We need a pneumatic angular jaw gripper for the booms that carry sheet metal panels from one press to the next. Our customers lose panels when the air drops out or somebody hits the emergency stop, and a lost panel can wreck a die. So it has to keep hold with no air. Each gripper carries 3 kg at 3 g, on oily steel sheet from 0.5 to 3.2 mm thick. It should grip at least 30 mm in from the panel edge, and each jaw should swing open 40 degrees or more. Opening or closing should take no more than 0.2 s. Line air is anywhere from 3 to 6 bar.

It goes on the end of a drawn boom tube, 33.4 mm outside within 0.1, which comes in from behind. The setter must be able to turn it to any angle round the tube and tilt it 8 degrees any way, then lock it by hand tools. Hoses end in 37 degree flare fittings, 3/8-24. The line reads separate "open" and "closed" signals, 24 V PNP, through a four-pin A-coded M12 plug. Closed, with fittings on, keep it within 210 mm long, 105 wide and 135 high, and under 2.2 kg, because the booms are fast. Expect oil, scale and metal dust. Nobody will touch it between die changes.

We'd sell about 800 a year. It's an upper-middle product: cost matters, but a stopped press costs the customer far more. We have a normal machine shop with mills, lathes, grinding and welding, and suppliers for castings, forgings, extrusions, mouldings, laser cutting, stamping, heat treatment and coatings.

**Design reasoning**

**Holding an oily panel with no air**

The panel pulls with 3 kg × 3 × 9.81 = 88 N. Oiled steel gives a friction of perhaps 0.1 on each of two faces, so friction alone needs 88 / 0.2 = 440 N of grip. I aim for 800 N at 5 bar and up. Two pointed tips work against two flat ones, so that the points add some bite. For strength I take 1,200 N, which covers 6 bar on a sheet that is too thick for its setting.

The tips stand 37 mm ahead of the front plates for the reach, and 66.5 mm ahead of the jaw pivots. Behind each pivot I keep the tail to 13 mm, so that the stroke and the fork stay short. At 800 N each tail must therefore be pushed with 800 × 66.5 / 13 = 4.1 kN, 8.2 kN for both jaws.

A cylinder acting on the tails one to one would need 8,200 / 0.5 = 16,400 mm² at 5 bar, a bore of 144 mm, and would let go with the air. Cam slots in the jaws could lock. But an 8 mm pin on the straight flank of a 4 mm plate, at 2.05 kN per arm, gives a contact pressure of 0.418 × √(2,050 × 210,000 / (4 × 4)) = 2,170 MPa, too much for plate I can buy ready hard.

I choose toggle links. One piston pulls a cross pin back, the links stand up between the two tails, and the tips close. The piston stops on the rear cap with the cross pin 0.4 mm past upright, 1.1 degrees on a 20.5 mm link. The sheet's reaction then pushes the piston against its stop with 8,200 × 0.4 / 20.5 = 160 N, air or no air.

**Four links in a 28 mm gap**

Both jaws share one cross pin, so I nest them. The lower jaw's arms stand 10.8 mm apart and the upper jaw's 19.2 mm. Each jaw's links use the other jaw's lanes, and four links lie side by side. With 4 mm plates, 0.2 mm between them and 0.4 mm to each cheek, the fork's gap is 28 mm. Cheeks of 11 mm make the body 50 mm wide.

The arms are laser cut from 450 HB wear plate, which needs no hardening, and welded to a milled S355 bar that carries the two tips. Milling a jaw from solid would start from about 95 × 48 × 20 mm, about 0.7 kg, for a jaw of under 0.2 kg. At 1,200 N each arm bends with 600 N × 66.5 mm = 40 N m. Across the pivot eye, with a section modulus of 172 mm³, that is about 230 MPa, where the plate yields at some 1,100 MPa. The arms are deepest there.

The lower pivot pin is the hardest worked. Each arm pushes it with 3.67 kN, 6.6 mm from the cheek; over a section modulus of 49.7 mm³ that is 490 MPa, where its core yields at about 600 MPa. Fatigue has still to be worked out. The toggle's pins are all 8 mm, case hardened and ground. Each of the twelve eyes that turn on a pin has a pressed-in bush of hardened 100Cr6. An arm's bush carries 2.45 kN on 8 × 3.8 mm, or 80 MPa, at 800 N. The bushes are phosphated to hold MoS2 paste. The cavity stays open, so it can be oiled at die changes without grease nipples.

The fork is 42CrMo4, milled from bar, because it holds the pivot pins and gives the track for two hardened rollers on the cross pin. These keep side load off the piston rod. At 800 a year I see no case for a casting that needs the same bores and slots machined anyway.

**Setting the grip**

A toggle closes to a fixed position, so the tips set the force. They have 3/8-24 threads and jam nuts. With the toggle locked, the setter runs them up snug on the sheet, opens the jaws and turns each pair 1.4 mm closer, which is two thirds of a turn per tip. I estimate that the jaws spring 1.75 mm per kN together, so 1.4 mm gives 800 N. At lower pressure they are set closer by less.

**A cylinder that can pull the links upright**

With a bush friction of 0.08, I estimate a peak pull of 580 N to lock at 800 N. A 40 mm bore with a 10 mm rod pulls 589 N at 5 bar. Less 45 N of seal drag that is 544 N, and it stalls. A 44 mm bore pulls 721 N, 676 N net, and leaves a 3 mm wall in the 50 mm body. The rod stays at 10 mm because it must pass between links 10.8 mm apart.

The barrel is a 6061 extrusion, bored blind from the rear, honed and hard anodised. Its outside needs no milling, and aluminium saves mass here. Four M5 screws pull the cap and barrel onto the fork. A closing stroke takes 1,442 mm² × 21.5 mm = 31 cm³. In 0.2 s, through a 3.2 mm passage of 8 mm², that is 19 m/s on average. Whether the stroke is quick enough depends on the valve and hoses too. The passage runs along the barrel's bottom wall, so both hoses enter at the rear. A rubber washer ends the opening stroke.

**Tube, hoses and signals**

A slit steel ball between two aluminium clamp halves grips the tube. Two M8 screws lock slide, roll and tilt together. A flange with separate hinges would need a screw for each axis. At 10 N m each screw pulls about 10 / (0.2 × 0.008) = 6.25 kN.

For the signals, a magnet in the piston would need a third groove in a piston only 11 mm long. I use a bought set of two inductive heads with a connector block and M12 plug. A steel flag on the cross pin passes 1 mm from the heads, which sense to 2 mm. "Closed" comes in the last 1 mm of stroke, past the point of hardest pull. The heads slide for setting and are clamped from outside. Their leads lie in a walled gallery and do not flex. The hoses screw onto two brass flare elbows in G1/8 ports.

**Putting it together**

Rod, links and jaws are stacked outside the fork on slave pins, then slid in from the front. The cross pin and pivot pins push the slave pins out. Rollers, covers, flag and front plates follow, then barrel, piston, cap, sensor box and clamp. For service, tips and nuts come off with a 9/16 inch spanner. New bushes mean taking the toggle out.

**Against the brief**

- Panel of 3 kg at 3 g: missed at 3 bar. At 800 N, friction alone holds 160 N. At 3 bar the grip is about 430 N, which holds 86 N against 88 N, so there friction alone misses and only the points' bite is left, which is still to be tested. The air feed ahead of the grippers' valves must therefore get a booster that holds it at 5 to 6 bar, for the full 800 N; its size has to be worked out for each press line, and it costs money and extra air. The model below does not have this booster, and its release waits for it.
- Air from 3 to 6 bar: at 3 bar the net pull is 388 N against an estimated 280 N to lock, with the tips set for that pressure. Where the pressure at the gripper varies, they must be set for its lowest: set for 800 N, the toggle stalls below about (580 + 45) / 144 = 4.3 bar. When the bushes are due for oil, at a friction of 0.1, I estimate 640 N to lock, and it stalls below (640 + 45) / 144 = 4.8 bar, close under the booster's 5 bar. To be tested.
- Holding without air: the geometry locks past centre as drawn, but the tolerances on its 0.4 mm must still be added up. To be tested under shock. On an emergency stop the line's valve must stay put and not open the jaws, which the buyer has yet to confirm.
- Sheet of 0.5 to 3.2 mm: met by the tips' adjustment: (3.2 − 0.5) / 2 = 1.35 mm a tip, of the 3.35 mm that stands out of its nut. If the jaws close empty, the points can touch the flats when set for sheet under about 3 mm, and press on them when set for sheet under 1.4 mm.
- Reach: met, 37 mm against 30. Opening: met, nearly 48 degrees a jaw against 40.
- Stroke in 0.2 s: to be tested.
- Size closed: met, about 186 × 91 × 120.5 mm against 210 × 105 × 135 mm, with the elbows and the plug's dust cap, but without the line's own cable and hoses.
- Mass: met. My first estimate was 1.7 kg; with every part counted it comes to about 1.95 kg against 2.2 kg.
- Tube and angles: met. The ball bore is 33.6 mm for a tube of 33.5 mm at most, and the seat stays fully covered to 8 degrees of tilt. The tube must end at the ball, clear of the open upper jaw.
- Locking of the swivel: with the panel's pull taken at the tips, panel and gripper load it with about 13 N m, and I expect about 50 N m of friction. A panel held by one gripper alone has its centre further out and loads it more. To be tested.
- Hoses, plug and signals: met, with 37 degree 3/8-24 flares, a four-pin A-coded M12 plug and two 24 V PNP outputs. "Closed" reports the jaws' position, not that a sheet is there.
- Dirt, and no care between die changes: to be tested.
- Cost: not costed; this must be done for 800 a year before release.

The weak spot is the toggle's narrow margin. At 5 bar I expect it to lock on a sheet only about 0.17 mm thicker than its setting. We don't yet know how far the customers' sheets vary; if by more, the tips must be set on the thickest. Wear in the joints shows about five times over at the tips (66.5 / 13). If the bushes run dry, the toggle stalls short of the closed signal, and the line must not lift without it. So the tips must be set again after running in and at each die change, and the bushes are wear parts. As nobody will touch the gripper between die changes, we run each toggle in on the bench before delivery; how many strokes that takes is to be tested, and it adds bench time.

design.py (build123d, millimetres) builds the pieces and their assembly, and ends with product, the parts list, where each made piece names the folder of its shop programs. Its other words: bodies: what moves as one, the first standing still; joins: how the copies of a body hold; joints: a tree, each at 0 in the pose drawn; holds_by: the pair that keeps a setting, or hand, or load; flexible: thin and springy; stops: copies that meet at the end of a range; loops: pins that close a linkage; cables: drawn only; order: each copy with the way it comes from, and how far; show: about six seconds of the product at work; stands: false if it is held, hung or bolted down; mounted: what a wall, door or bench holds; part_of: the larger machine; yearly: how many are made in a year; spec: the ratings, loads, sizes and flows of such a product; turn: leaves its place by turning; drives: what moves each axis; tools: tool points with their payload. Part 1 of 2:

FILE: design.py
"""Pneumatic sheet metal gripper: one piston closes two twin-tip jaws through toggle links."""

from math import acos, atan2, copysign, degrees, hypot, pi, radians, sqrt, tan

from build123d import *


# Stations run along the piston axis from the clamp's front face; heights count from that axis.

# Body: a steel fork, an extruded barrel and a cap that stands a little proud at the corners
BODY_W, BODY_H, CORNER_R, CAP_R = 50, 56, 8, 7
FLUTE_Z, FLUTE_R, FLUTE_DEPTH = 17, 1, 0.4
SIDE, TOP = BODY_W / 2, BODY_H / 2
FORK_FRONT, FORK_REAR, BARREL_REAR, CAP_T = -38.5, 22.5, 72.5, 10
LEAD_IN, SEAM = 0.4, 0.3

# Toggle
PIN_D, PIN_PLAY, PIN_LEAD = 8, 0.03, 0.4
PIVOT_X, PIVOT_Z = -12, 19.5
PIVOT_SEAT = 7.98  # the pivot pins are a push fit in the cheeks
TAIL_X = 1
LINK_L, LINK_R = 20.5, 6.8  # links and arm tails pass 0.7 under the clamp base
OVER_CENTRE, STROKE = 0.4, 21.5  # the links lock 1.1 degrees past upright
CROSS_X = TAIL_X + OVER_CENTRE
TAIL_Z = sqrt(LINK_L**2 - OVER_CENTRE**2)
PLATE_T, PLATE_PLAY, CHEEK_PLAY, CORE_W = 4, 0.2, 0.4, 10.4  # arms and links are ground to within 0.02 of their thickness
INNER_Y = CORE_W / 2 + PLATE_PLAY + PLATE_T / 2  # lower arms and upper links
OUTER_Y = INNER_Y + PLATE_T + PLATE_PLAY  # upper arms and lower links
GAP = 2 * (OUTER_Y + CHEEK_PLAY) + PLATE_T
GAP_END = 10
SPACER_D, EYE_LEAD = 15, 0.3
BUSH_D, BUSH_EDGE = 10, 0.1  # a hardened bush in every eye that turns
BUSH_PRESS, BUSH_CLOSE = 0.03, 0.02  # its interference in the eye, and what that takes off its bore
SET_D, SET_L, SET_Y, SET_FLAT = 4, 4, 19.5, (3.5, 4)  # a flat on the pivot pin: its distance from the axis and its width
PIVOT_PIN_L, TAIL_PIN_L = BODY_W - 0.6, GAP - 0.2

# Cross pin guide and side covers
ROLLER_D, SLOT_W = 12, 12.1
SLOT_SPARE = (2, 0.5)  # ahead of and behind the rollers' travel; the bumper gives 0.5 at most
SLOT_TRAVEL = STROKE + sum(SLOT_SPARE)
TRAVEL_X = CROSS_X + SLOT_SPARE[1] - SLOT_TRAVEL / 2
COVER_L, COVER_H, COVER_T, COVER_R, COVER_PLAY = 53, 16, 2.5, 4, 0.3
COVER_SCREW_X, COVER_SLOT_W = 22, 6
COVER_Y = SIDE - COVER_T - 0.2  # the covers lie under flush, so that the sensor box sits on the cheek
CROSS_PIN_L, DRIVER_SLOT = 2 * COVER_Y - 0.4, (1.5, 1.2)
ROLLER_L = (CROSS_PIN_L - GAP) / 2

# Jaws
TIP_X, TIP_Y, GRIP_Z = -78.5, 17, 1.5
SHEET, TIP_SET, TIP_PLAY = 3.2, 1.4, 0.8  # thickest sheet, setting beyond snug on it, and the pins' play at the tips
TIP_GAP = SHEET - TIP_SET - TIP_PLAY  # empty, with every pin in the middle of its eye
BAR_W, BAR_L, BAR_T, BAR_R, BAR_GAP = 16.5, 48, 13, 2.2, 15.5
WAIST, WAIST_L, WAIST_R = 5.5, 19, 3  # the recess between a bar's two bosses
LIP, LIP_LAND, ARM_SLOT = 2.7, 1.5, PLATE_T + 0.1  # two weld lips locate an arm and melt into its fillets; drawn unmelted
ARM_END = TIP_X + BAR_W / 2
ARM_BACK, ARM_THROAT, ARM_NOSE, ARM_BELLY = TOP - 0.2, 14.2, 9.5, 8.5
NOSE_X, THROAT_X = -66.5, -54
BELLY_X, HEEL_X = (-38, -24), PIVOT_X + 2  # the arms are deepest at their pivots
CHIN = (7, 7.5)  # the lower arm's cut corner
LOWER_NOSE = BAR_GAP / 2 - GRIP_Z + 0.25  # under its welds the lower arm spans the bar's whole height
TIP_THREAD, TIP_PITCH, TIP_AF, HEX_LAND = 9.525, 25.4 / 24, 14.3, 0.2  # 3/8-24 UNF, 9/16 inch hexagon
TIP_L, TIP_HEAD, TIP_POINT = 29, 6.3, 1.3  # room behind the heads lets the tips back off to the thickest sheet
TIP_RELIEF, ROD_RELIEF, RELIEF_R, RUN_OUT = (7.9, 2), (9.4, 1.5), 0.8, 30  # undercuts: diameter and width
PAD_D, PAD_H = 12, 1.2
POINT_FLAT, POINT_H = 0.6, 0.6  # the upper tips bite the sheet with a 90 degree point
NUT_T, NUT_SINK = 5.4, 0.4
FRONT_T, FRONT_SCREW_Z = 3, 19
CHEEK_Y = (GAP / 2 + SIDE) / 2

# Cylinder
BORE, BORE_FRONT, BORE_LEAD, ROD_D, ROD_LEAD = 44, 33, 0.5, 10, (0.5, 1.4)
ROD_GROUND = ROD_D - 0.05  # 0.01 of hard chrome brings it to f7
GLAND_D, GLAND_L, ROD_MOUTH = 16, 13, 13.5  # one bore in the fork takes the wiper, and the rod bush behind it
WIPER_H, WIPER_LIP = 3, 1.5
ROD_BUSH_L = GLAND_L - WIPER_H
PILOT_D, PILOT_L, FIT = 22, 3, 0.06  # the fork's boss centres the barrel, whose hard coat takes 0.03 of the play
PILOT_END = FORK_REAR + PILOT_L
PILOT_RECESS = PILOT_L + 0.5  # the barrel seats on the fork's rear face, clear of the boss's end
HOLLOW_D, HOLLOW_DEPTH = 42, 7.5  # a ring pocket round the boss lightens the fork
SEAL_D, SEAL_H, SEAL_ROOM, ROD_HOLE = 18, 5, 6, 10.5  # the groove of a 10 x 18 x 5 U-cup; the boss's end is its front wall
SPIGOT_D, SPIGOT_L, CAP_GROOVE, CAP_GROOVE_AT = BORE - 0.1, 5, (BORE - 3.2, 2.6), 1.1
BUMPER_D, BUMPER_HOLE, BUMPER_T = 32, ROD_D - 0.4, 2
PISTON_X = BORE_FRONT + BUMPER_T + STROKE
PISTON_D, PISTON_L = BORE - 0.6, BARREL_REAR - SPIGOT_L - PISTON_X  # only the guide ring touches the bore
PISTON_EDGE, PISTON_SINK, PISTON_LAND = 0.4, 11.6, 1.4
PISTON_BOSS, PISTON_GROOVE = (18, 1), (BORE - 4.4, 3.3)
GUIDE_GROOVE, GUIDE_T = (BORE - 3.1, 2.5), 1.5  # ISO 10766
PISTON_SEAL_AT = 2 * PISTON_LAND + GUIDE_GROOVE[1]  # behind the guide ring, so that it stops short of the rod side's cross hole
ROD_SEAT, SEAT_GROOVE, SEAT_GROOVE_AT = 5, (12.3, 2), 1.4  # its O-ring shuts the way along the piston screw
CAP_RING, PISTON_RING, SEAT_RING, WAY_RING = (40.5, 2), (39.5, 2.5), (9.5, 1.5), (3, 1)  # bore and cord; squeezed 20, 12, 22 and 25%
HEAD_D, HEAD_L, HEAD_NOSE = 15, 14, 1
ROD_L = PISTON_X + ROD_SEAT - CROSS_X  # from the cross pin to the piston
TIE_Y, TIE_Z, TIE_L, TIE_SINK = SIDE - CAP_R, TOP - CAP_R, 60, 6
DOWEL_D, DOWEL_L, DOWEL_TIGHT, DOWEL_SLIP, DOWEL_HOLE = 4, 10, 3.98, 4.05, 5.5
CLOCK_AT = (11, 23.8)  # the dowels that clock barrel and cap

# Air ways
PORT_D, PORT_PITCH, PORT_Z = 9.73, 25.4 / 28, 19  # G1/8, which takes an R1/8 taper fitting with sealant
PORTS = [(0, PORT_Z), (2, -PORT_Z)]  # the lower one lies toward its air way
PORT_PAD, PORT_PAD_H = (17, 50, 6), 2  # a raised pad gives the ports their depth
PORT_DRILL, PORT_DEPTH, PORT_THREAD = 8.8, 10.8, 9.4  # a bottoming tap leaves 8 of full thread; R1/8 needs 7.4 at most
WAY_D, WAY_AT, WAY_SEAT, FEED_Z, FEED_DEPTH = 3.2, (8, -24.6), (5.1, 0.75), 17, 4.5
CROSS_WAY_X, CAP_WAY_AT, CROSS_WAY_DEPTH = BORE_FRONT + 2, (3, 6.8), 10  # plugged cross holes in barrel and cap
PLUG_D, PLUG_L, PRESS = 4, 1.8, 0.04
CAP_EDGE_R = 1.5
ELBOW_IN, ELBOW_OUT, ELBOW_RISE, ELBOW_REACH, ELBOW_BODY, ELBOW_NECK = 6.5, 2, 9.5, 21, 9, 8.2
FLARE_D, FLARE_BORE, ELBOW_TURN = 9.525, 3.2, 20  # 37 degree flare, 3/8-24 UNF

# Swivel clamp
CLAMP_T, CLAMP_W, CLAMP_TOP, CLAMP_GAP, CLAMP_EDGE = 19, 76, 92.5, 1.2, 0.4
BALL_Z, BALL_D, BALL_L, BALL_SLIT, SLIT_TURN = 61.3, 44.4, 24.5, 3, -90  # the slit lies at the clamp's split
TUBE_D = 33.4  # drawn boom tube of 1 inch pipe size, within 0.1; it comes from the rear and ends at the ball, clear of the open jaw
BALL_BORE = TUBE_D + 0.2  # the slit lets it close to 32.7
CLAMP_SCREW_Y, CLAMP_SCREW_L, CLAMP_SINK = 28, 35, (15.5, 12)
BASE_SCREW_Y, BASE_SCREW_L, BASE_FLOOR, BASE_DOWEL = 18, 16, 8, (15, 10.5)

# Sensor box and sensor set
BOX_X, BOX_H, BOX_D = (-38.5, 16.5), 42.5, 24.5
BOX_SCREWS, BOX_SCREW_L, BOX_SINK = [(-7.3, 11.3), (-35.2, -11.3)], 30, (5, 1.9)
STRIP_W, STRIP_T, STRIP_SEAT, BOX_EDGE = 14, 0.5, 14.6, 0.3
BOX_WALL, BOX_END, BOX_FLOOR, BOX_R, BOX_BOSS = 2, 6, 5, 3, 7
SENSOR_W, SENSOR_H, SENSOR_T, SENSOR_Z, SENSOR_SPOT = 17, 20, 6.5, -2, 4  # a head senses 4 behind its middle
SENSOR_HOLES, SENSOR_SCREW_L = [(-4.5, -8), (4.5, -8)], 10  # a head's two plain fixing holes
CARRIER_H, CARRIER_T = SENSOR_H - 0.2, 4
SET_SLOT, SET_SINK = 3.4, (6.4, 2.5)
GALLERY_W, GATE_W, NOTCH_DEPTH, LEAD_D = 5.2, 6, 14, 2
CARRIER_BACK = -SIDE - BOX_D + BOX_FLOOR
SENSOR_BACK = CARRIER_BACK + CARRIER_T
FLAG_STEM, FLAG_D, FLAG_T, FLAG_AIR, FLAG_SCREW_L = 5, 8, 3, 1, 16
TRIP_CLOSED, TRIP_OPEN = 1, 5  # travel left as the flag's edge reaches a head; "closed" comes only past the toggle's hardest point
SENSOR_XS = (CROSS_X + FLAG_D / 2 - TRIP_CLOSED - SENSOR_SPOT, CROSS_X - STROKE - FLAG_D / 2 + TRIP_OPEN - SENSOR_SPOT)
FLAG_FACE = SENSOR_BACK + SENSOR_T + FLAG_AIR
FLAG_L = -FLAG_FACE - CROSS_PIN_L / 2
BLOCK_T, BLOCK_D, BLOCK_H, BLOCK_SCREW = 14.5, 17.5, 41, (12.5, 0)
LENS_CUT, LENS_H, LAMP_D, LAMP_PITCH = 4, 16, 3, 5
M12_AT, M12_L, DUST_CAP = (8.3, -12.5), 9.5, (13, 14.5, 10.5)

# Metric screws by diameter
PITCH = {2.5: 0.45, 3: 0.5, 4: 0.7, 5: 0.8, 8: 1.25}
CLEAR = {2.5: 2.9, 3: 3.4, 5: 5.5, 8: 9}
HEAD = {2.5: 4.5, 5: 8.5, 8: 13}
KEY = {2.5: 2, 3: 2.5, 4: 2, 5: 4, 8: 6}
SUNK_HEAD = 2.24  # ISO 10642 head over diameter
M5_SINK = 9
DRILL_POINT = 140
# Depths of blind threads: (tapped, drilled)
TIE_TAP, BASE_TAP, FRONT_TAP, COVER_TAP = (7.3, 8.6), (9.4, 11), (6, 7.5), (6.3, 7.1)
BOX_TAP, CLAMP_TAP, ROD_TAP, FLAG_TAP, SET_TAP = (8.2, 9), (18.5, 21), (11.5, 13), (6, 8), (7.5, 9)

UP = (Align.CENTER, Align.CENTER, Align.MIN)
DOWN = (Align.CENTER, Align.CENTER, Align.MAX)
BOTH = (1, -1)


def spots(points, out):
    """Places on a face whose outward normal is out."""
    return [Plane(origin=point, z_dir=out).location for point in points]


def drilled(d, depth, mouth=0.0, point=DRILL_POINT):
    """What a drill takes out below z = 0, with its point and a 90 degree mouth of that diameter."""
    rim = [(mouth / 2, 0), (d / 2, (d - mouth) / 2)] if mouth else [(d / 2, 0)]
    with BuildPart(mode=Mode.PRIVATE) as hole:
        with BuildSketch(Plane.XZ):
            Polygon((0, 0), (0, -depth - d / 2 / tan(radians(point / 2))), (d / 2, -depth), *rim[::-1], align=None)
        revolve(axis=Axis.Z)
    return hole.part


def seat(d, depth, lead=LEAD_IN):
    """A flat-bottomed bore with its lead-in."""
    return drilled(d, depth, d + 2 * lead if lead else 0, 180)


def tapped(d, depths):
    """A blind metric thread in its tap drill's hole."""
    return drilled(d - PITCH[d], depths[1]) + seat(d, depths[0], 0.2)


def reamed(d, depth):
    """A blind reamed hole in its drill's hole."""
    return drilled(round(d - 0.2, 1), depth + 0.6) + seat(d, depth, 0.3)


def cut(tool, points, out):
    """Sinks a hole into the part that is being built, at each point of a face."""
    with Locations(*spots(points, out)):
        add(tool, mode=Mode.SUBTRACT)


def barrel_section():
    with BuildSketch(mode=Mode.PRIVATE) as section:
        RectangleRounded(BODY_W, BODY_H, CORNER_R)
        with GridLocations(2 * (SIDE + FLUTE_R - FLUTE_DEPTH), 2 * FLUTE_Z, 2, 2):
            Circle(FLUTE_R, mode=Mode.SUBTRACT)
    return section.sketch


def cross_way():
    """An air way from the underside, with the seat of its plug."""
    return drilled(WAY_D, CROSS_WAY_DEPTH) + reamed(PLUG_D, PLUG_L)


def ties(x):
    return [(x, a * TIE_Y, b * TIE_Z) for a in BOTH for b in BOTH]


def relief_end(d, relief):
    """How far from its shoulder an undercut has run out to the diameter d."""
    return relief[1] + (d - relief[0]) / 2 / tan(radians(RUN_OUT))


def relieved_shank(d, relief, shoulder, end, point):
    """A shank about z, with a rounded undercut at its shoulder and a chamfer (across, along) at its end."""
    root = relief[0] / 2
    with BuildPart(mode=Mode.PRIVATE) as part:
        with BuildSketch(Plane.XZ):
            with BuildLine():
                side = Polyline((root, shoulder + RELIEF_R), (root, shoulder + relief[1]), (d / 2, shoulder + relief_end(d, relief)),
                                (d / 2, end - point[1]), (d / 2 - point[0], end), (0, end), (0, shoulder), (root + RELIEF_R, shoulder))
                RadiusArc(side @ 1, side @ 0, RELIEF_R)
            make_face()
        revolve(axis=Axis.Z)
    return part.part


def sleeve(outer, inner, length):
    """A roller about z, centred on the origin."""
    with BuildPart() as part:
        Cylinder(outer / 2, length)
        Hole(inner / 2)
        chamfer(part.edges().filter_by(GeomType.CIRCLE), EYE_LEAD)
    return part.part


# ---------------------------------------------------------------- body and cylinder


def make_fork():
    with BuildPart() as fork:
        with BuildSketch(Plane.YZ.offset(FORK_FRONT)):
            RectangleRounded(BODY_W, BODY_H, CORNER_R)
        extrude(amount=FORK_REAR - FORK_FRONT)
        # Rear face: the ring pocket, and the boss with wiper and rod bush
        cut(seat(HOLLOW_D, HOLLOW_DEPTH, 0), [(FORK_REAR, 0, 0)], (1, 0, 0))
        with BuildSketch(Plane.YZ.offset(PILOT_END)):
            Circle((PILOT_D - FIT) / 2)
        extrude(amount=-PILOT_L - HOLLOW_DEPTH)
        chamfer(fork.faces().sort_by(Axis.X)[-1].edges(), LEAD_IN)
        cut(seat(GLAND_D, GLAND_L) + seat(ROD_MOUTH, PILOT_END, 0), [(PILOT_END, 0, 0)], (1, 0, 0))
        with BuildSketch(Plane.YZ.offset(FORK_FRONT)):
            Rectangle(GAP, BODY_H)
        extrude(amount=GAP_END - FORK_FRONT, mode=Mode.SUBTRACT)
        with Locations(*[(FORK_FRONT, s * GAP / 2, 0) for s in BOTH]):  # lead-in for the jaws
            Box(LEAD_IN * sqrt(2), LEAD_IN * sqrt(2), BODY_H, rotation=(0, 0, 45), mode=Mode.SUBTRACT)
        for s in BOTH:
            # Cheek: pivot hole, guide slot and cover recess
            cut(seat(PIVOT_SEAT, SIDE), [(PIVOT_X, s * SIDE, z * PIVOT_Z) for z in BOTH], (0, s, 0))
            with BuildSketch(Plane.XZ.offset(-s * SIDE)):
                with Locations((TRAVEL_X, 0)):
                    SlotCenterToCenter(SLOT_TRAVEL, SLOT_W)
            extrude(amount=s * SIDE, mode=Mode.SUBTRACT)
            with BuildSketch(Plane.XZ.offset(-s * SIDE)):
                with Locations((TRAVEL_X, 0)):
                    RectangleRounded(COVER_L + 2 * COVER_PLAY, COVER_H + 2 * COVER_PLAY, COVER_R + COVER_PLAY)
            extrude(amount=s * (SIDE - COVER_Y), mode=Mode.SUBTRACT)
            cut(tapped(3, COVER_TAP), [(TRAVEL_X + k * COVER_SCREW_X, s * COVER_Y, 0) for k in BOTH], (0, s, 0))
            cut(tapped(3, FRONT_TAP), [(FORK_FRONT, s * CHEEK_Y, z * FRONT_SCREW_Z) for z in BOTH], (-1, 0, 0))
            cut(tapped(SET_D, SET_TAP), [(PIVOT_X, y * SET_Y, s * TOP) for y in BOTH], (0, 0, s))
        cut(tapped(2.5, BOX_TAP), [(x, -SIDE, z) for x, z in BOX_SCREWS], (0, -1, 0))
        # Top: the clamp base's screws and dowels
        cut(tapped(5, BASE_TAP), [(CLAMP_T / 2, s * BASE_SCREW_Y, TOP) for s in BOTH], (0, 0, 1))
        cut(reamed(DOWEL_TIGHT, DOWEL_HOLE), [(BASE_DOWEL[0], s * BASE_DOWEL[1], TOP) for s in BOTH], (0, 0, 1))
        # The barrel's tie screws and dowel
        cut(tapped(5, TIE_TAP), ties(FORK_REAR), (1, 0, 0))
        cut(reamed(DOWEL_TIGHT, DOWEL_HOLE), [(FORK_REAR, CLOCK_AT[0], -CLOCK_AT[1])], (1, 0, 0))
    return fork.part


def make_barrel():
    with BuildPart() as barrel:
        with BuildSketch(Plane.YZ.offset(FORK_REAR)):
            RectangleRounded(BODY_W, BODY_H, CORNER_R)
        extrude(amount=BARREL_REAR - FORK_REAR)
        chamfer(barrel.faces().sort_by(Axis.X)[-1].edges(), SEAM)
        with BuildSketch(Plane.YZ.offset(FORK_REAR)):
            add(barrel_section())
        extrude(amount=BARREL_REAR - FORK_REAR, mode=Mode.INTERSECT)
        # Everything but the outside
        cut(seat(BORE, BARREL_REAR - BORE_FRONT, BORE_LEAD), [(BARREL_REAR, 0, 0)], (1, 0, 0))
        cut(seat(PILOT_D, PILOT_RECESS) + seat(ROD_HOLE, BORE_FRONT, 0), [(FORK_REAR, 0, 0)], (-1, 0, 0))
        cut(seat(SEAL_D, PILOT_L + SEAL_ROOM - PILOT_RECESS), [(FORK_REAR + PILOT_RECESS, 0, 0)], (-1, 0, 0))
        cut(seat(CLEAR[5], BARREL_REAR, 0), ties(BARREL_REAR), (1, 0, 0))
        cut(reamed(DOWEL_SLIP, DOWEL_HOLE), [(FORK_REAR, CLOCK_AT[0], -CLOCK_AT[1])], (-1, 0, 0))
        cut(reamed(DOWEL_TIGHT, DOWEL_HOLE), [(BARREL_REAR, *CLOCK_AT)], (1, 0, 0))
        # Air way to the rod side: along the bottom wall, then up into the bore
        cut(drilled(WAY_D, BARREL_REAR - CROSS_WAY_X) + seat(*WAY_SEAT, 0), [(BARREL_REAR, *WAY_AT)], (1, 0, 0))
        cut(Rot(0, 0, 180) * cross_way(), [(CROSS_WAY_X, WAY_AT[0], -TOP)], (0, 0, -1))
    return barrel.part


def make_rear_cap():
    """x = 0 is the face that lies on the barrel."""
    with BuildPart() as cap:
        with BuildSketch(Plane.YZ):
            RectangleRounded(BODY_W, BODY_H, CAP_R)
        extrude(amount=CAP_T)
        fillet(cap.faces().sort_by(Axis.X)[-1].edges(), CAP_EDGE_R)
        with BuildSketch(Plane.YZ):
            with GridLocations(2 * (SIDE + FLUTE_R - FLUTE_DEPTH), 2 * FLUTE_Z, 2, 2):
                Circle(FLUTE_R)
        extrude(amount=CAP_T, mode=Mode.SUBTRACT)
        with BuildSketch(Plane.YZ.offset(CAP_T)):
            RectangleRounded(*PORT_PAD)
        extrude(amount=PORT_PAD_H)
        with BuildSketch(Plane.YZ):  # spigot with its O-ring groove
            Circle(SPIGOT_D / 2)
        extrude(amount=-SPIGOT_L)
        chamfer(cap.faces().sort_by(Axis.X)[0].edges(), LEAD_IN)
        with BuildSketch(Plane.YZ.offset(-CAP_GROOVE_AT)):
            Circle(BORE / 2)
            Circle(CAP_GROOVE[0] / 2, mode=Mode.SUBTRACT)
        extrude(amount=-CAP_GROOVE[1], mode=Mode.SUBTRACT)
        cut(seat(CLEAR[5], CAP_T, 0) + seat(M5_SINK, TIE_SINK, 0), ties(CAP_T), (1, 0, 0))
        cut(seat(PORT_DRILL, PORT_DEPTH, 0) + seat(PORT_D, PORT_THREAD, 0.2), [(CAP_T + PORT_PAD_H, *at) for at in PORTS], (1, 0, 0))
        # Both feeds leave their ports under the fittings' ends
        cut(drilled(WAY_D, SPIGOT_L + FEED_DEPTH), [(-SPIGOT_L, 0, FEED_Z)], (-1, 0, 0))
        cut(drilled(WAY_D, FEED_DEPTH), [(0, *WAY_AT)], (-1, 0, 0))
        cut(cross_way(), [(*CAP_WAY_AT, -TOP)], (0, 0, -1))
        cut(reamed(DOWEL_SLIP, DOWEL_HOLE), [(0, *CLOCK_AT)], (-1, 0, 0))
    return cap.part


def make_passage_plug():
    with BuildPart() as plug:
        Cylinder((PLUG_D + PRESS) / 2, PLUG_L, align=UP)
        chamfer(plug.edges().sort_by(Axis.Z)[-1], EYE_LEAD)
    return plug.part


def make_piston():
    """About z; z = 0 faces the rod."""
    skirt = PISTON_L - PISTON_BOSS[1]
    with BuildPart() as piston:
        Cylinder(PISTON_D / 2, skirt, align=UP)
        chamfer(piston.edges().filter_by(GeomType.CIRCLE), PISTON_EDGE)
        Cylinder(PISTON_BOSS[0] / 2, PISTON_L, align=UP)  # stops on the cap, and lets air behind
        for at, (root, width) in ((PISTON_LAND, GUIDE_GROOVE), (PISTON_SEAL_AT, PISTON_GROOVE)):  # guide ring and seal
            with BuildSketch(Plane.XY.offset(at)):
                Circle(BORE / 2)
                Circle(root / 2, mode=Mode.SUBTRACT)
            extrude(amount=width, mode=Mode.SUBTRACT)
        cut(seat(ROD_D, ROD_SEAT), [(0, 0, 0)], (0, 0, -1))
        with Locations((0, 0, SEAT_GROOVE_AT)):
            Cylinder(SEAT_GROOVE[0] / 2, SEAT_GROOVE[1], align=UP, mode=Mode.SUBTRACT)
        cut(drilled(CLEAR[5], PISTON_L, PISTON_SINK), [(0, 0, PISTON_L)], (0, 0, 1))
    return piston.part


def make_rod():
    """About z, with the cross pin's hole along y at the origin."""
    with BuildPart() as rod:
        Cylinder(HEAD_D / 2, HEAD_L)
        chamfer(rod.edges().sort_by(Axis.Z)[0], HEAD_NOSE)
        add(relieved_shank(ROD_GROUND, ROD_RELIEF, HEAD_L / 2, ROD_L, ROD_LEAD))
        with GridLocations(0, CORE_W + HEAD_D, 1, 2):
            Box(HEAD_D, HEAD_D, 2 * HEAD_L, mode=Mode.SUBTRACT)
        for s in BOTH:
            cut(seat(PIN_D, CORE_W, EYE_LEAD), [(0, s * CORE_W / 2, 0)], (0, s, 0))
        cut(tapped(5, ROD_TAP), [(0, 0, ROD_L)], (0, 0, 1))
    return rod.part


def make_bumper():
    with BuildPart() as bumper:
        Cylinder(BUMPER_D / 2, BUMPER_T, align=UP)
        Hole(BUMPER_HOLE / 2)
    return bumper.part


def make_front_plate():
    """Flat; x is the cheek's width, and z = 0 lies on the cheek."""
    with BuildPart() as plate:
        with BuildSketch() as outline:
            with Locations((LEAD_IN / 2, 0)):  # set back from the passing arms
                Rectangle(SIDE - GAP / 2 - LEAD_IN, BODY_H)
            fillet(outline.vertices().group_by(Axis.X)[-1], CORNER_R)
        extrude(amount=FRONT_T)
        cut(drilled(CLEAR[3], FRONT_T, 3 * SUNK_HEAD), [(0, s * FRONT_SCREW_Z, FRONT_T) for s in BOTH], (0, 0, 1))
    return plate.part


def make_far_cover():
    """Traps the cross pin and shuts the roller's track."""
    with BuildPart() as cover:
        with BuildSketch():
            RectangleRounded(COVER_L, COVER_H, COVER_R)
        extrude(amount=COVER_T)
        cut(drilled(CLEAR[3], COVER_T, 3 * SUNK_HEAD), [(s * COVER_SCREW_X, 0, COVER_T) for s in BOTH], (0, 0, 1))
    return cover.part


def make_side_cover():
    """The same plate under the sensor box, with a slot for the flag."""
    with BuildPart() as cover:
        add(make_far_cover())
        with BuildSketch():
            SlotCenterToCenter(SLOT_TRAVEL, COVER_SLOT_W)
        extrude(amount=COVER_T, mode=Mode.SUBTRACT)
    return cover.part


# ---------------------------------------------------------------- toggle and jaws

TAIL = (TAIL_X - PIVOT_X, TAIL_Z - PIVOT_Z)  # the tail pin, seen from the pivot


def arm_outline(chin, nose):
    """An arm about its pivot: the tips lie toward -x, and y points away from the piston axis."""
    def at(x, z):
        return x - PIVOT_X, z - PIVOT_Z

    corner = [at(ARM_END + chin[0], ARM_BACK), at(ARM_END, ARM_BACK - chin[1])] if chin else [at(ARM_END, ARM_BACK)]
    heel = at(HEEL_X, ARM_BELLY)
    dx, dz = heel[0] - TAIL[0], heel[1] - TAIL[1]
    tangent = degrees(atan2(dz, dx) + acos(LINK_R / hypot(dx, dz)))
    with BuildSketch(mode=Mode.PRIVATE) as outline:
        with BuildLine():
            Polyline(at(TAIL_X, TAIL_Z + LINK_R), at(HEEL_X, ARM_BACK), *corner, at(ARM_END, nose), at(NOSE_X, ARM_NOSE), at(THROAT_X, ARM_THROAT),
                     at(BELLY_X[0], ARM_THROAT), at(BELLY_X[1], ARM_BELLY), heel)
            tail = CenterArc(TAIL, LINK_R, 90, tangent - 90)
            Line(tail @ 1, heel)
        make_face()
    return outline.sketch


def eye(d, at):
    """A reamed hole through an arm or link, with a lead-in on each side."""
    for s in BOTH:
        cut(seat(d, PLATE_T, EYE_LEAD), [(*at, s * PLATE_T / 2)], (0, 0, s))


def arm(chin, nose):
    with BuildPart() as part:
        with BuildSketch():
            add(arm_outline(chin, nose))
        extrude(amount=PLATE_T / 2, both=True)
        eye(BUSH_D, (0, 0))
        eye(PIN_D, TAIL)
    return part.part


def make_upper_arm():
    return arm(None, ARM_NOSE)


def make_lower_arm():
    return arm(CHIN, LOWER_NOSE)


def bar_outline(arm_y):
    x, y, w, h = BAR_W / 2, BAR_L / 2, WAIST - BAR_W / 2, WAIST_L / 2
    pad = ARM_SLOT / 2 + LIP_LAND
    with BuildSketch(mode=Mode.PRIVATE) as outline:
        Polygon((x, -y), (x, y), (-x, y), (-x, h), (w, h), (w, -h), (-x, -h), (-x, -y), align=None)
        fillet([v for v in outline.vertices() if abs(v.X - w) < 0.01], WAIST_R)
        fillet([v for v in outline.vertices() if abs(abs(v.X) - x) < 0.01], BAR_R)
        with Locations(*[(x + LIP / 2, s * arm_y) for s in BOTH]):
            Rectangle(LIP, 2 * (pad + LIP))
        with Locations(*[(x + LIP, s * arm_y + k * (pad + LIP)) for s in BOTH for k in BOTH]):
            Circle(LIP, mode=Mode.SUBTRACT)
    return outline.sketch


def tip_bar(arm_y):
    """z = 0 faces the sheet; the arms are welded into the slots of the +x face."""
    with BuildPart() as bar:
        with BuildSketch():
            add(bar_outline(arm_y))
            with Locations(*[(BAR_W / 2 + LIP, s * arm_y) for s in BOTH]):
                Rectangle(2 * LIP, ARM_SLOT, mode=Mode.SUBTRACT)
        extrude(amount=BAR_T)
        with Locations(*[(BAR_W / 2 + LIP, s * arm_y + k * ARM_SLOT / 2, 0) for s in BOTH for k in BOTH]):  # lead-in for the arms
            Box(EYE_LEAD * sqrt(2), EYE_LEAD * sqrt(2), BAR_T, rotation=(0, 0, 45), align=UP, mode=Mode.SUBTRACT)
        for z, out in ((0, -1), (BAR_T, 1)):
            cut(seat(TIP_THREAD, BAR_T, 0.2), [(0, s * TIP_Y, z) for s in BOTH], (0, 0, out))
    return bar.part


def make_upper_bar():
    return tip_bar(OUTER_Y)


def make_lower_bar():
    return tip_bar(INNER_Y)


def hexagon(z0, z1):
    """The 9/16 inch hexagon of tips and nuts, with its corners turned off."""
    flat, corner = TIP_AF / 2 - HEX_LAND, TIP_AF / sqrt(3) + 0.1
    drop = (corner - flat) * tan(radians(30))
    with BuildPart(mode=Mode.PRIVATE) as part:
        with BuildSketch(Plane.XY.offset(z0)):
            RegularPolygon(TIP_AF / 2, 6, major_radius=False)
        extrude(amount=z1 - z0)
        with BuildSketch(Plane.XZ):
            Polygon((0, z0), (flat, z0), (corner, z0 + drop), (corner, z1 - drop), (flat, z1), (0, z1), align=None)
        revolve(axis=Axis.Z, mode=Mode.INTERSECT)
    return part.part


def tip_body(face):
    """z = 0 meets the sheet, and the round pad begins at z = face."""
    with BuildPart(mode=Mode.PRIVATE) as body:
        with Locations((0, 0, face)):
            Cylinder(PAD_D / 2, PAD_H - face, align=UP)
        add(hexagon(PAD_H, TIP_HEAD))
        add(relieved_shank(TIP_THREAD, TIP_RELIEF, TIP_HEAD, TIP_L, (TIP_POINT, TIP_POINT)))
    return body.part


def make_tip():
    with BuildPart() as tip:
        add(tip_body(POINT_H))
        Cone(POINT_FLAT / 2, POINT_FLAT / 2 + POINT_H, POINT_H, align=UP)
    return tip.part


def make_flat_tip():
    return tip_body(0)


def make_link():
    with BuildPart() as link:
        with BuildSketch():
            SlotCenterToCenter(LINK_L, 2 * LINK_R)
        extrude(amount=PLATE_T / 2, both=True)
        for s in BOTH:
            eye(BUSH_D, (s * LINK_L / 2, 0))
    return link.part


def make_link_bush():
    """As ground, before it is pressed in; the arms' pivots take the same bush."""
    with BuildPart() as bush:
        Cylinder((BUSH_D + BUSH_PRESS) / 2, PLATE_T)
        chamfer(bush.edges().filter_by(GeomType.CIRCLE), EYE_LEAD)
        Hole((PIN_D + BUSH_CLOSE) / 2)
        chamfer(bush.edges().filter_by(GeomType.CIRCLE).group_by(SortBy.RADIUS)[0], BUSH_EDGE)
    return bush.part


def pin(length):
    with BuildPart(mode=Mode.PRIVATE) as part:
        Cylinder((PIN_D - PIN_PLAY) / 2, length)
        chamfer(part.edges().filter_by(GeomType.CIRCLE), PIN_LEAD)
    return part.part


def make_tail_pin():
    """Slides in by hand and floats between the cheeks; it turns in the links' bushes, and may creep round in the arms' hard eyes."""
    return pin(TAIL_PIN_L)


def make_pivot_pin():
    with BuildPart() as part:
        add(pin(PIVOT_PIN_L))
        with Locations(*[(SET_FLAT[0] + PIN_D / 2, 0, s * SET_Y) for s in BOTH]):  # flats for the set screws
            Box(PIN_D, PIN_D, SET_FLAT[1], mode=Mode.SUBTRACT)
        with Locations((0, 0, PIVOT_PIN_L / 2)):  # a screwdriver turns the flats to the screws
            Box(PIN_D, *DRIVER_SLOT, align=DOWN, mode=Mode.SUBTRACT)
    return part.part


def make_cross_pin():
    with BuildPart() as part:
        add(pin(CROSS_PIN_L))
        cut(tapped(3, FLAG_TAP), [(0, 0, CROSS_PIN_L / 2)], (0, 0, 1))
        with Locations((0, 0, -CROSS_PIN_L / 2)):  # holds the pin while the flag's screw is tightened
            Box(PIN_D, *DRIVER_SLOT, align=UP, mode=Mode.SUBTRACT)
    return part.part


def make_spacer_roller():
    return sleeve(SPACER_D, PIN_D, CORE_W)


def make_guide_roller():
    return sleeve(ROLLER_D, PIN_D, ROLLER_L)


# ---------------------------------------------------------------- swivel clamp

BASE_H = BALL_Z - TOP - CLAMP_GAP / 2
CLAMP_CAP_H = CLAMP_TOP - BALL_Z - CLAMP_GAP / 2


def clamp_half(height):
    """Lies below the ball's centre, which is the origin."""
    with BuildPart(mode=Mode.PRIVATE) as half:
        with BuildSketch(Plane.XY.offset(-CLAMP_GAP / 2)):
            RectangleRounded(CLAMP_T, CLAMP_W, 0.6)
        extrude(amount=-height)
        chamfer(half.faces().sort_by(Axis.Z)[0].edges(), CLAMP_EDGE)
        Sphere(BALL_D / 2, rotation=(0, -90, 0), mode=Mode.SUBTRACT)
    return half.part


def make_clamp_base():
    split, foot = -CLAMP_GAP / 2, TOP - BALL_Z
    with BuildPart() as base:
        add(clamp_half(BASE_H))
        cut(tapped(8, CLAMP_TAP), [(0, s * CLAMP_SCREW_Y, split) for s in BOTH], (0, 0, 1))
        # Screws and dowels under the ball
        cut(seat(CLEAR[5], BASE_H, 0) + seat(M5_SINK, BASE_H - BASE_FLOOR, 0), [(0, s * BASE_SCREW_Y, split) for s in BOTH], (0, 0, 1))
        cut(reamed(DOWEL_SLIP, DOWEL_HOLE), [(BASE_DOWEL[0] - CLAMP_T / 2, s * BASE_DOWEL[1], foot) for s in BOTH], (0, 0, -1))
    return base.part


def make_clamp_cap():
    with BuildPart() as cap:
        add(clamp_half(CLAMP_CAP_H))
        cut(seat(CLEAR[8], CLAMP_CAP_H, 0) + seat(*CLAMP_SINK), [(0, s * CLAMP_SCREW_Y, BALL_Z - CLAMP_TOP) for s in BOTH], (0, 0, -1))
    return cap.part


def make_swivel_ball():
    """The tube runs along z."""
    with BuildPart() as ball:
        Sphere(BALL_D / 2)
        Cylinder(BALL_D / 2 + 1, BALL_L, mode=Mode.INTERSECT)
        for s in BOTH:
            cut(seat(BALL_BORE, BALL_L), [(0, 0, s * BALL_L / 2)], (0, 0, s))
        Box(BALL_D, BALL_SLIT, BALL_L, align=(Align.MIN, Align.CENTER, Align.CENTER), mode=Mode.SUBTRACT)
    return ball.part


# ---------------------------------------------------------------- sensor box

ROOM_X = (BOX_X[0] + BOX_END, BOX_X[1] - BOX_END)
ROOM_L, ROOM_H, ROOM_DEPTH = ROOM_X[1] - ROOM_X[0], SENSOR_H + 0.2, BOX_D - BOX_FLOOR
GALLERY_Z = BOX_WALL + GALLERY_W / 2 - BOX_H / 2
SET_TRAVEL = ROOM_L - SENSOR_W
LOFT_Z = (SENSOR_Z + ROOM_H / 2 + BOX_WALL, BOX_H / 2 - BOX_WALL)  # two pockets over the room lighten the box
LOFT_XS = [(ROOM_X[0], BOX_SCREWS[0][0] - BOX_BOSS / 2), (BOX_SCREWS[0][0] + BOX_BOSS / 2, ROOM_X[1])]


def make_sensor_box():
    """z = 0 lies on the cheek, and z points away from it."""
    with BuildPart() as box:
        with Locations((sum(BOX_X) / 2, 0, 0)):
            Box(BOX_X[1] - BOX_X[0], BOX_H, BOX_D, align=UP)
        fillet(box.edges().filter_by(Axis.Z), BOX_EDGE)
        with Locations((sum(BOX_X) / 2, 0, BOX_D)):  # seat of the cover strip
            Box(BOX_X[1] - BOX_X[0], STRIP_SEAT, STRIP_T, align=DOWN, mode=Mode.SUBTRACT)
        cut(seat(CLEAR[2.5], BOX_D, 0) + seat(*BOX_SINK, 0), [(x, y, BOX_D) for x, y in BOX_SCREWS], (0, 0, 1))
        # A room for heads and flag, and a walled gallery that keeps the leads from the flag
        with BuildSketch():
            with Locations((sum(ROOM_X) / 2, SENSOR_Z)):
                RectangleRounded(ROOM_L, ROOM_H, BOX_R)
            with Locations((sum(ROOM_X) / 2, GALLERY_Z)):
                SlotOverall(ROOM_L, GALLERY_W)
            with Locations(*[(x, (SENSOR_Z + GALLERY_Z) / 2) for x in SENSOR_XS]):
                Rectangle(GATE_W, SENSOR_Z - GALLERY_Z)
            for start, end in LOFT_XS:
                with Locations((start, LOFT_Z[0])):
                    RectangleRounded(end - start, LOFT_Z[1] - LOFT_Z[0], BOX_R, align=Align.MIN)
        extrude(amount=ROOM_DEPTH, mode=Mode.SUBTRACT)
        # The carriers' setting slot, and the leads' notch under the connector block
        for width, depth in ((SET_SLOT, BOX_FLOOR), SET_SINK):
            with BuildSketch(Plane.XY.offset(BOX_D)):
                with Locations((sum(ROOM_X) / 2, 0)):
                    SlotCenterToCenter(SET_TRAVEL, width)
            extrude(amount=-depth, mode=Mode.SUBTRACT)
        with Locations((ROOM_X[1], GALLERY_Z, 0)):
            Box(2 * BOX_END, GALLERY_W, NOTCH_DEPTH, align=UP, mode=Mode.SUBTRACT)
        cut(seat(5, BOX_END, 0.2), [(BOX_X[1], BLOCK_SCREW[1], BLOCK_SCREW[0])], (1, 0, 0))
    return box.part


def make_cover_strip():
    with BuildPart() as strip:
        Box(BOX_X[1] - BOX_X[0] - 0.6, STRIP_W, STRIP_T, align=UP)
    return strip.part


def make_head_carrier():
    """Takes a sensor head on z = 0, and is drawn against the box's floor by its middle screw."""
    with BuildPart() as carrier:
        with BuildSketch():
            with Locations((0, SENSOR_Z)):
                RectangleRounded(SENSOR_W, CARRIER_H, BOX_R)
        extrude(amount=CARRIER_T)
        cut(seat(3, CARRIER_T, 0.2), [(0, 0, CARRIER_T)], (0, 0, 1))
        cut(seat(2.5, CARRIER_T, 0.2), [(*at, 0) for at in SENSOR_HOLES], (0, 0, -1))
    return carrier.part


def make_flag():
    """z = 0 lies on the cross pin's end."""
    with BuildPart() as flag:
        Cylinder(FLAG_STEM / 2, FLAG_L, align=UP)
        with Locations((0, 0, FLAG_L)):
            Cylinder(FLAG_D / 2, FLAG_T, align=DOWN)
        cut(drilled(CLEAR[3], FLAG_L, 3 * SUNK_HEAD), [(0, 0, FLAG_L)], (0, 0, 1))
    return flag.part


# ---------------------------------------------------------------- bought parts


def shank(d, length):
    with BuildPart(mode=Mode.PRIVATE) as part:
        Cylinder(d / 2, length, align=DOWN)
        chamfer(part.edges().sort_by(Axis.Z)[0], min(0.12 * d, 0.6))
    return part.part


def hex_socket(key, top, depth):
    with BuildPart(mode=Mode.PRIVATE) as part:
        with BuildSketch(Plane.XY.offset(top)):
            RegularPolygon(key / 2, 6, major_radius=False)
        extrude(amount=-depth)
        with Locations((0, 0, top)):
            Cone(0, 0.66 * key, 0.5 * key, align=DOWN)
    return part.part


def make_cap_screw(d, length):
    with BuildPart() as screw:
        Cylinder(HEAD[d] / 2, d, align=UP)
        chamfer(screw.edges().sort_by(Axis.Z)[-1], 0.08 * d)
        add(shank(d, length))
        add(hex_socket(KEY[d], d, 0.55 * d), mode=Mode.SUBTRACT)
    return screw.part


def make_sunk_screw(d, length):
    with BuildPart() as screw:
        Cone(d / 2, d * SUNK_HEAD / 2, d * (SUNK_HEAD - 1) / 2, align=DOWN)
        add(shank(d, length))
        add(hex_socket({3: 2, 5: 3}[d], 0, 0.44 * d), mode=Mode.SUBTRACT)
    return screw.part


def make_button_screw():
    with BuildPart() as screw:
        with BuildSketch(Plane.XZ):
            with BuildLine():
                Polyline((1.2, 1.65), (0, 1.65), (0, 0), (2.85, 0), (2.85, 0.3))
                RadiusArc((2.85, 0.3), (1.2, 1.65), -3)
            make_face()
        revolve(axis=Axis.Z)
        add(shank(3, 6))
        add(hex_socket(2, 1.65, 1.1), mode=Mode.SUBTRACT)
    return screw.part


def make_set_screw():
    with BuildPart() as screw:
        add(shank(SET_D, SET_L))
        add(hex_socket(KEY[SET_D], 0, 2), mode=Mode.SUBTRACT)
    return screw.part


def make_jam_nut():
    with BuildPart() as nut:
        add(hexagon(0, NUT_T))
        for z, out in ((0, -1), (NUT_T, 1)):
            cut(seat(TIP_THREAD, NUT_T, NUT_SINK), [(0, 0, z)], (0, 0, out))
    return nut.part


def make_dowel():
    with BuildPart() as dowel:
        Cylinder(DOWEL_D / 2, DOWEL_L, align=UP)
        chamfer(dowel.edges().filter_by(GeomType.CIRCLE), 0.3)
    return dowel.part


def make_o_ring(bore, cord):
    with BuildPart() as ring:
        Torus((bore + cord) / 2, cord / 2)
    return ring.part


def make_rod_bush():
    with BuildPart() as bush:
        Cylinder(GLAND_D / 2, ROD_BUSH_L, align=UP)
        Hole(ROD_D / 2)
        chamfer(bush.edges().filter_by(GeomType.CIRCLE), 0.4)
    return bush.part


def make_guide_ring():
    with BuildPart() as ring:
        Cylinder(GUIDE_GROOVE[0] / 2 + GUIDE_T, GUIDE_GROOVE[1] - 0.1)
        Hole(GUIDE_GROOVE[0] / 2)
        with Locations((BORE / 2, 0, 0)):  # its slanted joint
            Box(BORE / 2, 1.5, BORE / 2, rotation=(45, 0, 0), mode=Mode.SUBTRACT)
    return ring.part


def make_rod_wiper():
    """Its steel case stands on z = 0, and the lip points to +z."""
    r, top = ROD_D / 2, WIPER_H + WIPER_LIP
    with BuildPart() as wiper:
        with BuildSketch(Plane.XZ):
            Polygon((r + 0.8, 0), (GLAND_D / 2, 0), (GLAND_D / 2, WIPER_H - 0.3), (GLAND_D / 2 - 0.3, WIPER_H), (r + 1.3, WIPER_H),
                    (r + 0.5, top), (r, top), (r, top - 0.6), (r + 0.8, WIPER_H - 1), align=None)
        revolve(axis=Axis.Z)
    return wiper.part


def make_rod_seal():
    """U-cup: the heel lies on z = 0 and the lips open to +z."""
    r, w, h = ROD_D / 2, (SEAL_D - ROD_D) / 2, SEAL_H
    half = [(0.5, 0.55), (0.3, 1), (0.12, 1), (0, 0.82), (0.05, 0.4), (0.02, 0.06), (0.07, 0)]
    with BuildPart() as seal:
        with BuildSketch(Plane.XZ):
            Polygon(*[(r + a * w, b * h) for a, b in half], *[(r + (1 - a) * w, b * h) for a, b in half[:0:-1]], align=None)
        revolve(axis=Axis.Z)
    return seal.part


def make_elbow():
    """Forged flare elbow: z = 0 is the port's mouth, and the flare points along +x."""
    half, neck, nose = ELBOW_BODY / 2, ELBOW_NECK / 2, 3.2
    with BuildPart() as elbow:
        with BuildSketch(Plane.XZ) as pad:
            with Locations((0, ELBOW_RISE - 0.5)):
                Rectangle(ELBOW_BODY, ELBOW_BODY + 1)
            fillet(pad.vertices().group_by(Axis.X)[0].sort_by(Axis.Y)[-1], half + 1)
        extrude(amount=half, both=True)
        fillet(elbow.faces().filter_by(Axis.Y).edges(), 2)
        with BuildSketch(Plane.XZ):
            Polygon((0, -ELBOW_IN), (PORT_D / 2 - 0.5, -ELBOW_IN), (PORT_D / 2, 0.5 - ELBOW_IN), (PORT_D / 2, ELBOW_OUT), (neck, ELBOW_OUT + 0.8),
                    (neck, ELBOW_RISE - 2), (0, ELBOW_RISE - 2), align=None)
        revolve(axis=Axis.Z)
        with BuildSketch(Plane.XZ):
            with Locations((0, ELBOW_RISE)):
                Polygon((0, 0), (ELBOW_REACH, 0), (ELBOW_REACH, 2.2), (ELBOW_REACH - nose + 0.5, neck), (ELBOW_REACH - nose - 1, neck),
                        (ELBOW_REACH - nose - 1.6, FLARE_D / 2), (half + 2, FLARE_D / 2), (half + 1, neck), (0, neck), align=None)
        revolve(axis=Axis((0, 0, ELBOW_RISE), (1, 0, 0)))
        cut(seat(4.5, ELBOW_IN + ELBOW_RISE + 2, 0), [(0, 0, -ELBOW_IN)], (0, 0, -1))
        cut(seat(FLARE_BORE, ELBOW_REACH, 0), [(ELBOW_REACH, 0, ELBOW_RISE)], (1, 0, 0))
    return elbow.part


def make_sensor_head():
    """Its back lies on z = 0, and its lead leaves the lower edge."""
    with BuildPart() as head:
        with BuildSketch():
            with Locations((0, SENSOR_Z)):
                RectangleRounded(SENSOR_W, SENSOR_H, BOX_R)
        extrude(amount=-SENSOR_T)
        cut(seat(CLEAR[2.5], SENSOR_T, 0), [(*at, 0) for at in SENSOR_HOLES], (0, 0, 1))
    return head.part

def lens_prism():
    with BuildPart(mode=Mode.PRIVATE) as prism:
        with BuildSketch(Plane.XZ.offset(-BLOCK_H / 2)):
            Polygon((BLOCK_T, BLOCK_D), (BLOCK_T - LENS_CUT, BLOCK_D), (BLOCK_T, BLOCK_D - LENS_CUT), align=None)
        extrude(amount=LENS_H)
    return prism.part


def make_connector_block():
    """x = 0 lies on the box, z = 0 on the body."""
    with BuildPart() as block:
        Box(BLOCK_T, BLOCK_H, BLOCK_D, align=(Align.MIN, Align.CENTER, Align.MIN))
        add(lens_prism(), mode=Mode.SUBTRACT)
        cut(seat(CLEAR[5], BLOCK_T, 0), [(BLOCK_T, BLOCK_SCREW[1], BLOCK_SCREW[0])], (1, 0, 0))
        cut(seat(4.5, BLOCK_D, 0), [(4, BLOCK_SCREW[1] + 1.5, BLOCK_D)], (0, 0, 1))
    return block.part


def lamp_places():
    """The three LEDs stand in a row on the block's bevel."""
    return spots([(BLOCK_T - LENS_CUT / 2, (BLOCK_H - LENS_H) / 2 + k * LAMP_PITCH, BLOCK_D - LENS_CUT / 2) for k in (1, 0, -1)], (1, 0, 1))


def make_lamp():
    with BuildPart() as lamp:
        Cylinder(LAMP_D / 2, LAMP_D / 3, align=UP)
        fillet(lamp.edges().sort_by(Axis.Z)[-1], LAMP_D / 4)
    return lamp.part


def make_lamp_lens():
    """The window over the three LEDs."""
    with BuildPart() as lens:
        add(lens_prism())
        fillet(lens.edges().filter_by(Axis.Y).sort_by_distance((BLOCK_T, 0, BLOCK_D))[0], 2.5)
        with Locations(*lamp_places()):
            add(make_lamp(), mode=Mode.SUBTRACT)
    return lens.part


def make_m12_plug():
    """M12 x 1, A-coded, four pins."""
    with BuildPart() as plug:
        Cylinder(6, M12_L, align=UP)
        chamfer(plug.edges().sort_by(Axis.Z)[-1], 0.5)
        cut(seat(8.4, M12_L - 1, 0), [(0, 0, M12_L)], (0, 0, 1))
        with PolarLocations(2.5, 4, 45):
            Cylinder(0.5, M12_L - 2, align=UP)
        with Locations((4.2, 0, 0)):
            Cylinder(0.7, M12_L - 1, align=UP)
    return plug.part


def make_dust_cap():
    d, rim, length = DUST_CAP
    with BuildPart() as cap:
        with Locations((0, 0, length)):
            Cylinder(rim / 2, 2, align=DOWN)
        fillet(cap.edges().filter_by(GeomType.CIRCLE), 0.6)
        Cylinder(d / 2, length, align=UP)
        cut(seat(11.92, M12_L, 0), [(0, 0, 0)], (0, 0, -1))
        cut(seat(d - 2, 0.3, 0.3), [(0, 0, length)], (0, 0, 1))
    return cap.part


# ---------------------------------------------------------------- assembly


def jaw_angle(travel):
    """How far a jaw stands open, in degrees, when the piston has come forward by travel."""
    dx, crank = CROSS_X - travel - PIVOT_X, hypot(*TAIL)
    reach = hypot(dx, PIVOT_Z)
    spread = acos((reach**2 + crank**2 - LINK_L**2) / (2 * reach * crank))
    return degrees(atan2(TAIL[1], TAIL[0]) + atan2(PIVOT_Z, dx) - spread)


def on(x, y, z):
    """A point given by its station and its height over the piston axis."""
    return [x, y, z + TOP]


def place(x, y, z, out=(0, 0, 1), along=None, turn=0):
    """Puts a piece's origin there, with its z along out and its x along along."""
    return Plane(origin=on(x, y, z), x_dir=along, z_dir=out).location * Rot(0, 0, turn)


X, Y, Z = (1, 0, 0), (0, 1, 0), (0, 0, 1)
FRONT, NEAR, UNDER = (-1, 0, 0), (0, -1, 0), (0, 0, -1)
BALL_AT = (CLAMP_T / 2, 0, BALL_Z)
CAP_REAR = BARREL_REAR + CAP_T
BOX_FACE = -SIDE - BOX_D
ARMS = [(1, -OUTER_Y), (1, OUTER_Y), (-1, -INNER_Y), (-1, INNER_Y)]  # jaw and plane of each arm
LINKS = [  # name, body, jaw and plane of each link
    ("near upper link", "upper jaw", 1, -INNER_Y), ("far upper link", "upper jaw", 1, INNER_Y),
    ("near lower link", "lower jaw", -1, -OUTER_Y), ("far lower link", "lower jaw", -1, OUTER_Y)]
TIP_TURNS = {(1, -1): -12, (1, 1): 20, (-1, -1): 2, (-1, 1): 25}
NUT_TURNS = {(1, -1): -6, (1, 1): 22, (-1, -1): 10, (-1, 1): 0}
ELBOWS_AT = [place(CAP_REAR + PORT_PAD_H, *at, X, NEAR, -ELBOW_TURN) for at in PORTS]
LINKS_AT = [place((TAIL_X + CROSS_X) / 2, y, s * TAIL_Z / 2, Y, (-OVER_CENTRE, 0, s * TAIL_Z)) for _, _, s, y in LINKS]
LAMPS = {"Yellow lamp": "yellow plastic", "Green lamp": "green plastic", "Red lamp": "red plastic"}

if __name__ == "__main__":
    upper_arm, lower_arm, link = make_upper_arm(), make_lower_arm(), make_link()
    tip, flat_tip, nut, bush, dowel, elbow = make_tip(), make_flat_tip(), make_jam_nut(), make_link_bush(), make_dowel(), make_elbow()
    pivot_pin, tail_pin, spacer, roller = make_pivot_pin(), make_tail_pin(), make_spacer_roller(), make_guide_roller()
    front_plate, plug, head, carrier, lamp = make_front_plate(), make_passage_plug(), make_sensor_head(), make_head_carrier(), make_lamp()
    set_screw, plate_screw, head_screw = make_set_screw(), make_sunk_screw(3, 8), make_button_screw()
    tie_screw, base_screw = make_cap_screw(5, TIE_L), make_cap_screw(5, BASE_SCREW_L)
    clamp_screw, box_screw, sensor_screw = make_cap_screw(8, CLAMP_SCREW_L), make_cap_screw(2.5, BOX_SCREW_L), make_cap_screw(2.5, SENSOR_SCREW_L)
    block_at = place(BOX_X[1], -SIDE, 0, NEAR, X)
    plug_at, lamps_at = block_at * Pos(*M12_AT, BLOCK_D), [block_at * at for at in lamp_places()]
    assembly = Compound(children=[
        place(*BALL_AT, X, UNDER, SLIT_TURN) * make_swivel_ball(),  # Swivel ball-1
        place(0, 0, 0, Z, X) * make_fork(),  # Fork-1
        place(0, 0, 0, Z, X) * make_barrel(),  # Barrel-1
        place(BARREL_REAR, 0, 0, Z, X) * make_rear_cap(),  # Rear cap-1
        *[place(*at, X) * tie_screw for at in ties(CAP_REAR - TIE_SINK)],  # Tie screw
        place(FORK_REAR - DOWEL_HOLE, CLOCK_AT[0], -CLOCK_AT[1], X) * dowel,  # Dowel-1
        place(BARREL_REAR - DOWEL_HOLE, *CLOCK_AT, X) * dowel,  # Dowel-2
        *[place(BASE_DOWEL[0], s * BASE_DOWEL[1], TOP - DOWEL_HOLE) * dowel for s in BOTH],  # Dowel
        place(BARREL_REAR - CAP_GROOVE_AT - CAP_GROOVE[1] / 2, 0, 0, X) * make_o_ring(*CAP_RING),  # Cap O-ring-1
        place(BARREL_REAR - WAY_SEAT[1] / 2, *WAY_AT, X) * make_o_ring(*WAY_RING),  # Passage O-ring-1
        place(CROSS_WAY_X, WAY_AT[0], -TOP) * plug,  # Passage plug-1
        place(BARREL_REAR + CAP_WAY_AT[0], CAP_WAY_AT[1], -TOP) * plug,  # Passage plug-2
        place(PILOT_END - ROD_BUSH_L, 0, 0, FRONT) * make_rod_wiper(),  # Rod wiper-1
        place(PILOT_END - ROD_BUSH_L, 0, 0, X) * make_rod_bush(),  # Rod bush-1
        place(PILOT_END, 0, 0, X) * make_rod_seal(),  # Rod seal-1
        *[at * elbow for at in ELBOWS_AT],  # Elbow
        place(CROSS_X, 0, 0, X, UNDER) * make_rod(),  # Rod-1
        place(PISTON_X, 0, 0, X) * make_piston(),  # Piston-1
        place(PISTON_X + PISTON_SEAL_AT + PISTON_GROOVE[1] / 2, 0, 0, X) * make_o_ring(*PISTON_RING),  # Piston seal-1
        place(PISTON_X + PISTON_LAND + GUIDE_GROOVE[1] / 2, 0, 0, X, Y) * make_guide_ring(),  # Guide ring-1
        place(PISTON_X + SEAT_GROOVE_AT + SEAT_GROOVE[1] / 2, 0, 0, X) * make_o_ring(*SEAT_RING),  # Rod O-ring-1
        place(PISTON_X + PISTON_L - 0.2, 0, 0, X) * make_sunk_screw(5, 16),  # Piston screw-1
        place(PISTON_X, 0, 0, FRONT) * make_bumper(),  # Bumper-1
        place(CROSS_X, 0, 0, NEAR) * make_cross_pin(),  # Cross pin-1
        *[place(CROSS_X, s * (GAP + ROLLER_L) / 2, 0, Y) * roller for s in BOTH],  # Guide roller
        place(CROSS_X, -CROSS_PIN_L / 2, 0, NEAR) * make_flag(),  # Flag-1
        place(CROSS_X, FLAG_FACE, 0, NEAR) * make_sunk_screw(3, FLAG_SCREW_L),  # Flag screw-1
        *[place(PIVOT_X, y, PIVOT_Z, NEAR, X) * upper_arm for _, y in ARMS[:2]],  # Upper arm
        *[place(PIVOT_X, y, -PIVOT_Z, Y, X) * lower_arm for _, y in ARMS[2:]],  # Lower arm
        *[place(PIVOT_X, y, s * PIVOT_Z, Y, Z) * bush for s, y in ARMS],  # Pivot bush
        place(TIP_X, 0, GRIP_Z + BAR_GAP / 2, Z, X) * make_upper_bar(),  # Upper bar-1
        place(TIP_X, 0, GRIP_Z - BAR_GAP / 2, UNDER, X) * make_lower_bar(),  # Lower bar-1
        *[place(TIP_X, y * TIP_Y, GRIP_Z + TIP_GAP / 2, Z, X, TIP_TURNS[1, y]) * tip for y in (-1, 1)],  # Tip
        *[place(TIP_X, y * TIP_Y, GRIP_Z - TIP_GAP / 2, UNDER, X, -TIP_TURNS[-1, y]) * flat_tip for y in (-1, 1)],  # Flat tip
        *[place(TIP_X, y * TIP_Y, GRIP_Z + s * (BAR_GAP / 2 + BAR_T), (0, 0, s), X, s * t) * nut for (s, y), t in NUT_TURNS.items()],  # Jam nut
        *[place(TAIL_X, 0, s * TAIL_Z, Y) * tail_pin for s in BOTH],  # Tail pin
        *[at * link for at in LINKS_AT],  # Link
        *[at * Pos(s * LINK_L / 2, 0, 0) * bush for at in LINKS_AT for s in BOTH],  # Link bush
        *[place(PIVOT_X, 0, s * PIVOT_Z, Y, (0, 0, s)) * pivot_pin for s in BOTH],  # Pivot pin
        *[place(PIVOT_X, 0, s * PIVOT_Z, Y) * spacer for s in BOTH],  # Spacer roller
        *[place(PIVOT_X, y * SET_Y, s * (PIVOT_Z + SET_FLAT[0] + SET_L), (0, 0, s)) * set_screw for s in BOTH for y in BOTH],  # Set screw
        *[place(FORK_FRONT, s * CHEEK_Y, 0, FRONT, (0, s, 0)) * front_plate for s in BOTH],  # Front plate
        place(TRAVEL_X, COVER_Y, 0, Y, X) * make_far_cover(),  # Far cover-1
        place(TRAVEL_X, -COVER_Y, 0, NEAR, X) * make_side_cover(),  # Side cover-1
        *[place(FORK_FRONT - FRONT_T, s * CHEEK_Y, z * FRONT_SCREW_Z, FRONT) * plate_screw for s in BOTH for z in BOTH],  # Plate screw
        *[place(TRAVEL_X + k * COVER_SCREW_X, s * (COVER_Y + COVER_T), 0, (0, s, 0)) * plate_screw for s in BOTH for k in BOTH],  # Cover screw
        place(*BALL_AT, Z, X) * make_clamp_base(),  # Clamp base-1
        place(*BALL_AT, UNDER, X) * make_clamp_cap(),  # Clamp cap-1
        *[place(CLAMP_T / 2, s * BASE_SCREW_Y, TOP + BASE_FLOOR) * base_screw for s in BOTH],  # Base screw
        *[place(CLAMP_T / 2, s * CLAMP_SCREW_Y, CLAMP_TOP - CLAMP_SINK[1], Z, X, t) * clamp_screw for s, t in zip(BOTH, (12, -18))],  # Clamp screw
        place(0, -SIDE, 0, NEAR, X) * make_sensor_box(),  # Sensor box-1
        place(sum(BOX_X) / 2, BOX_FACE + STRIP_T, 0, NEAR, X) * make_cover_strip(),  # Cover strip-1
        *[place(x, BOX_FACE + BOX_SINK[1], z, NEAR) * box_screw for x, z in BOX_SCREWS],  # Box screw
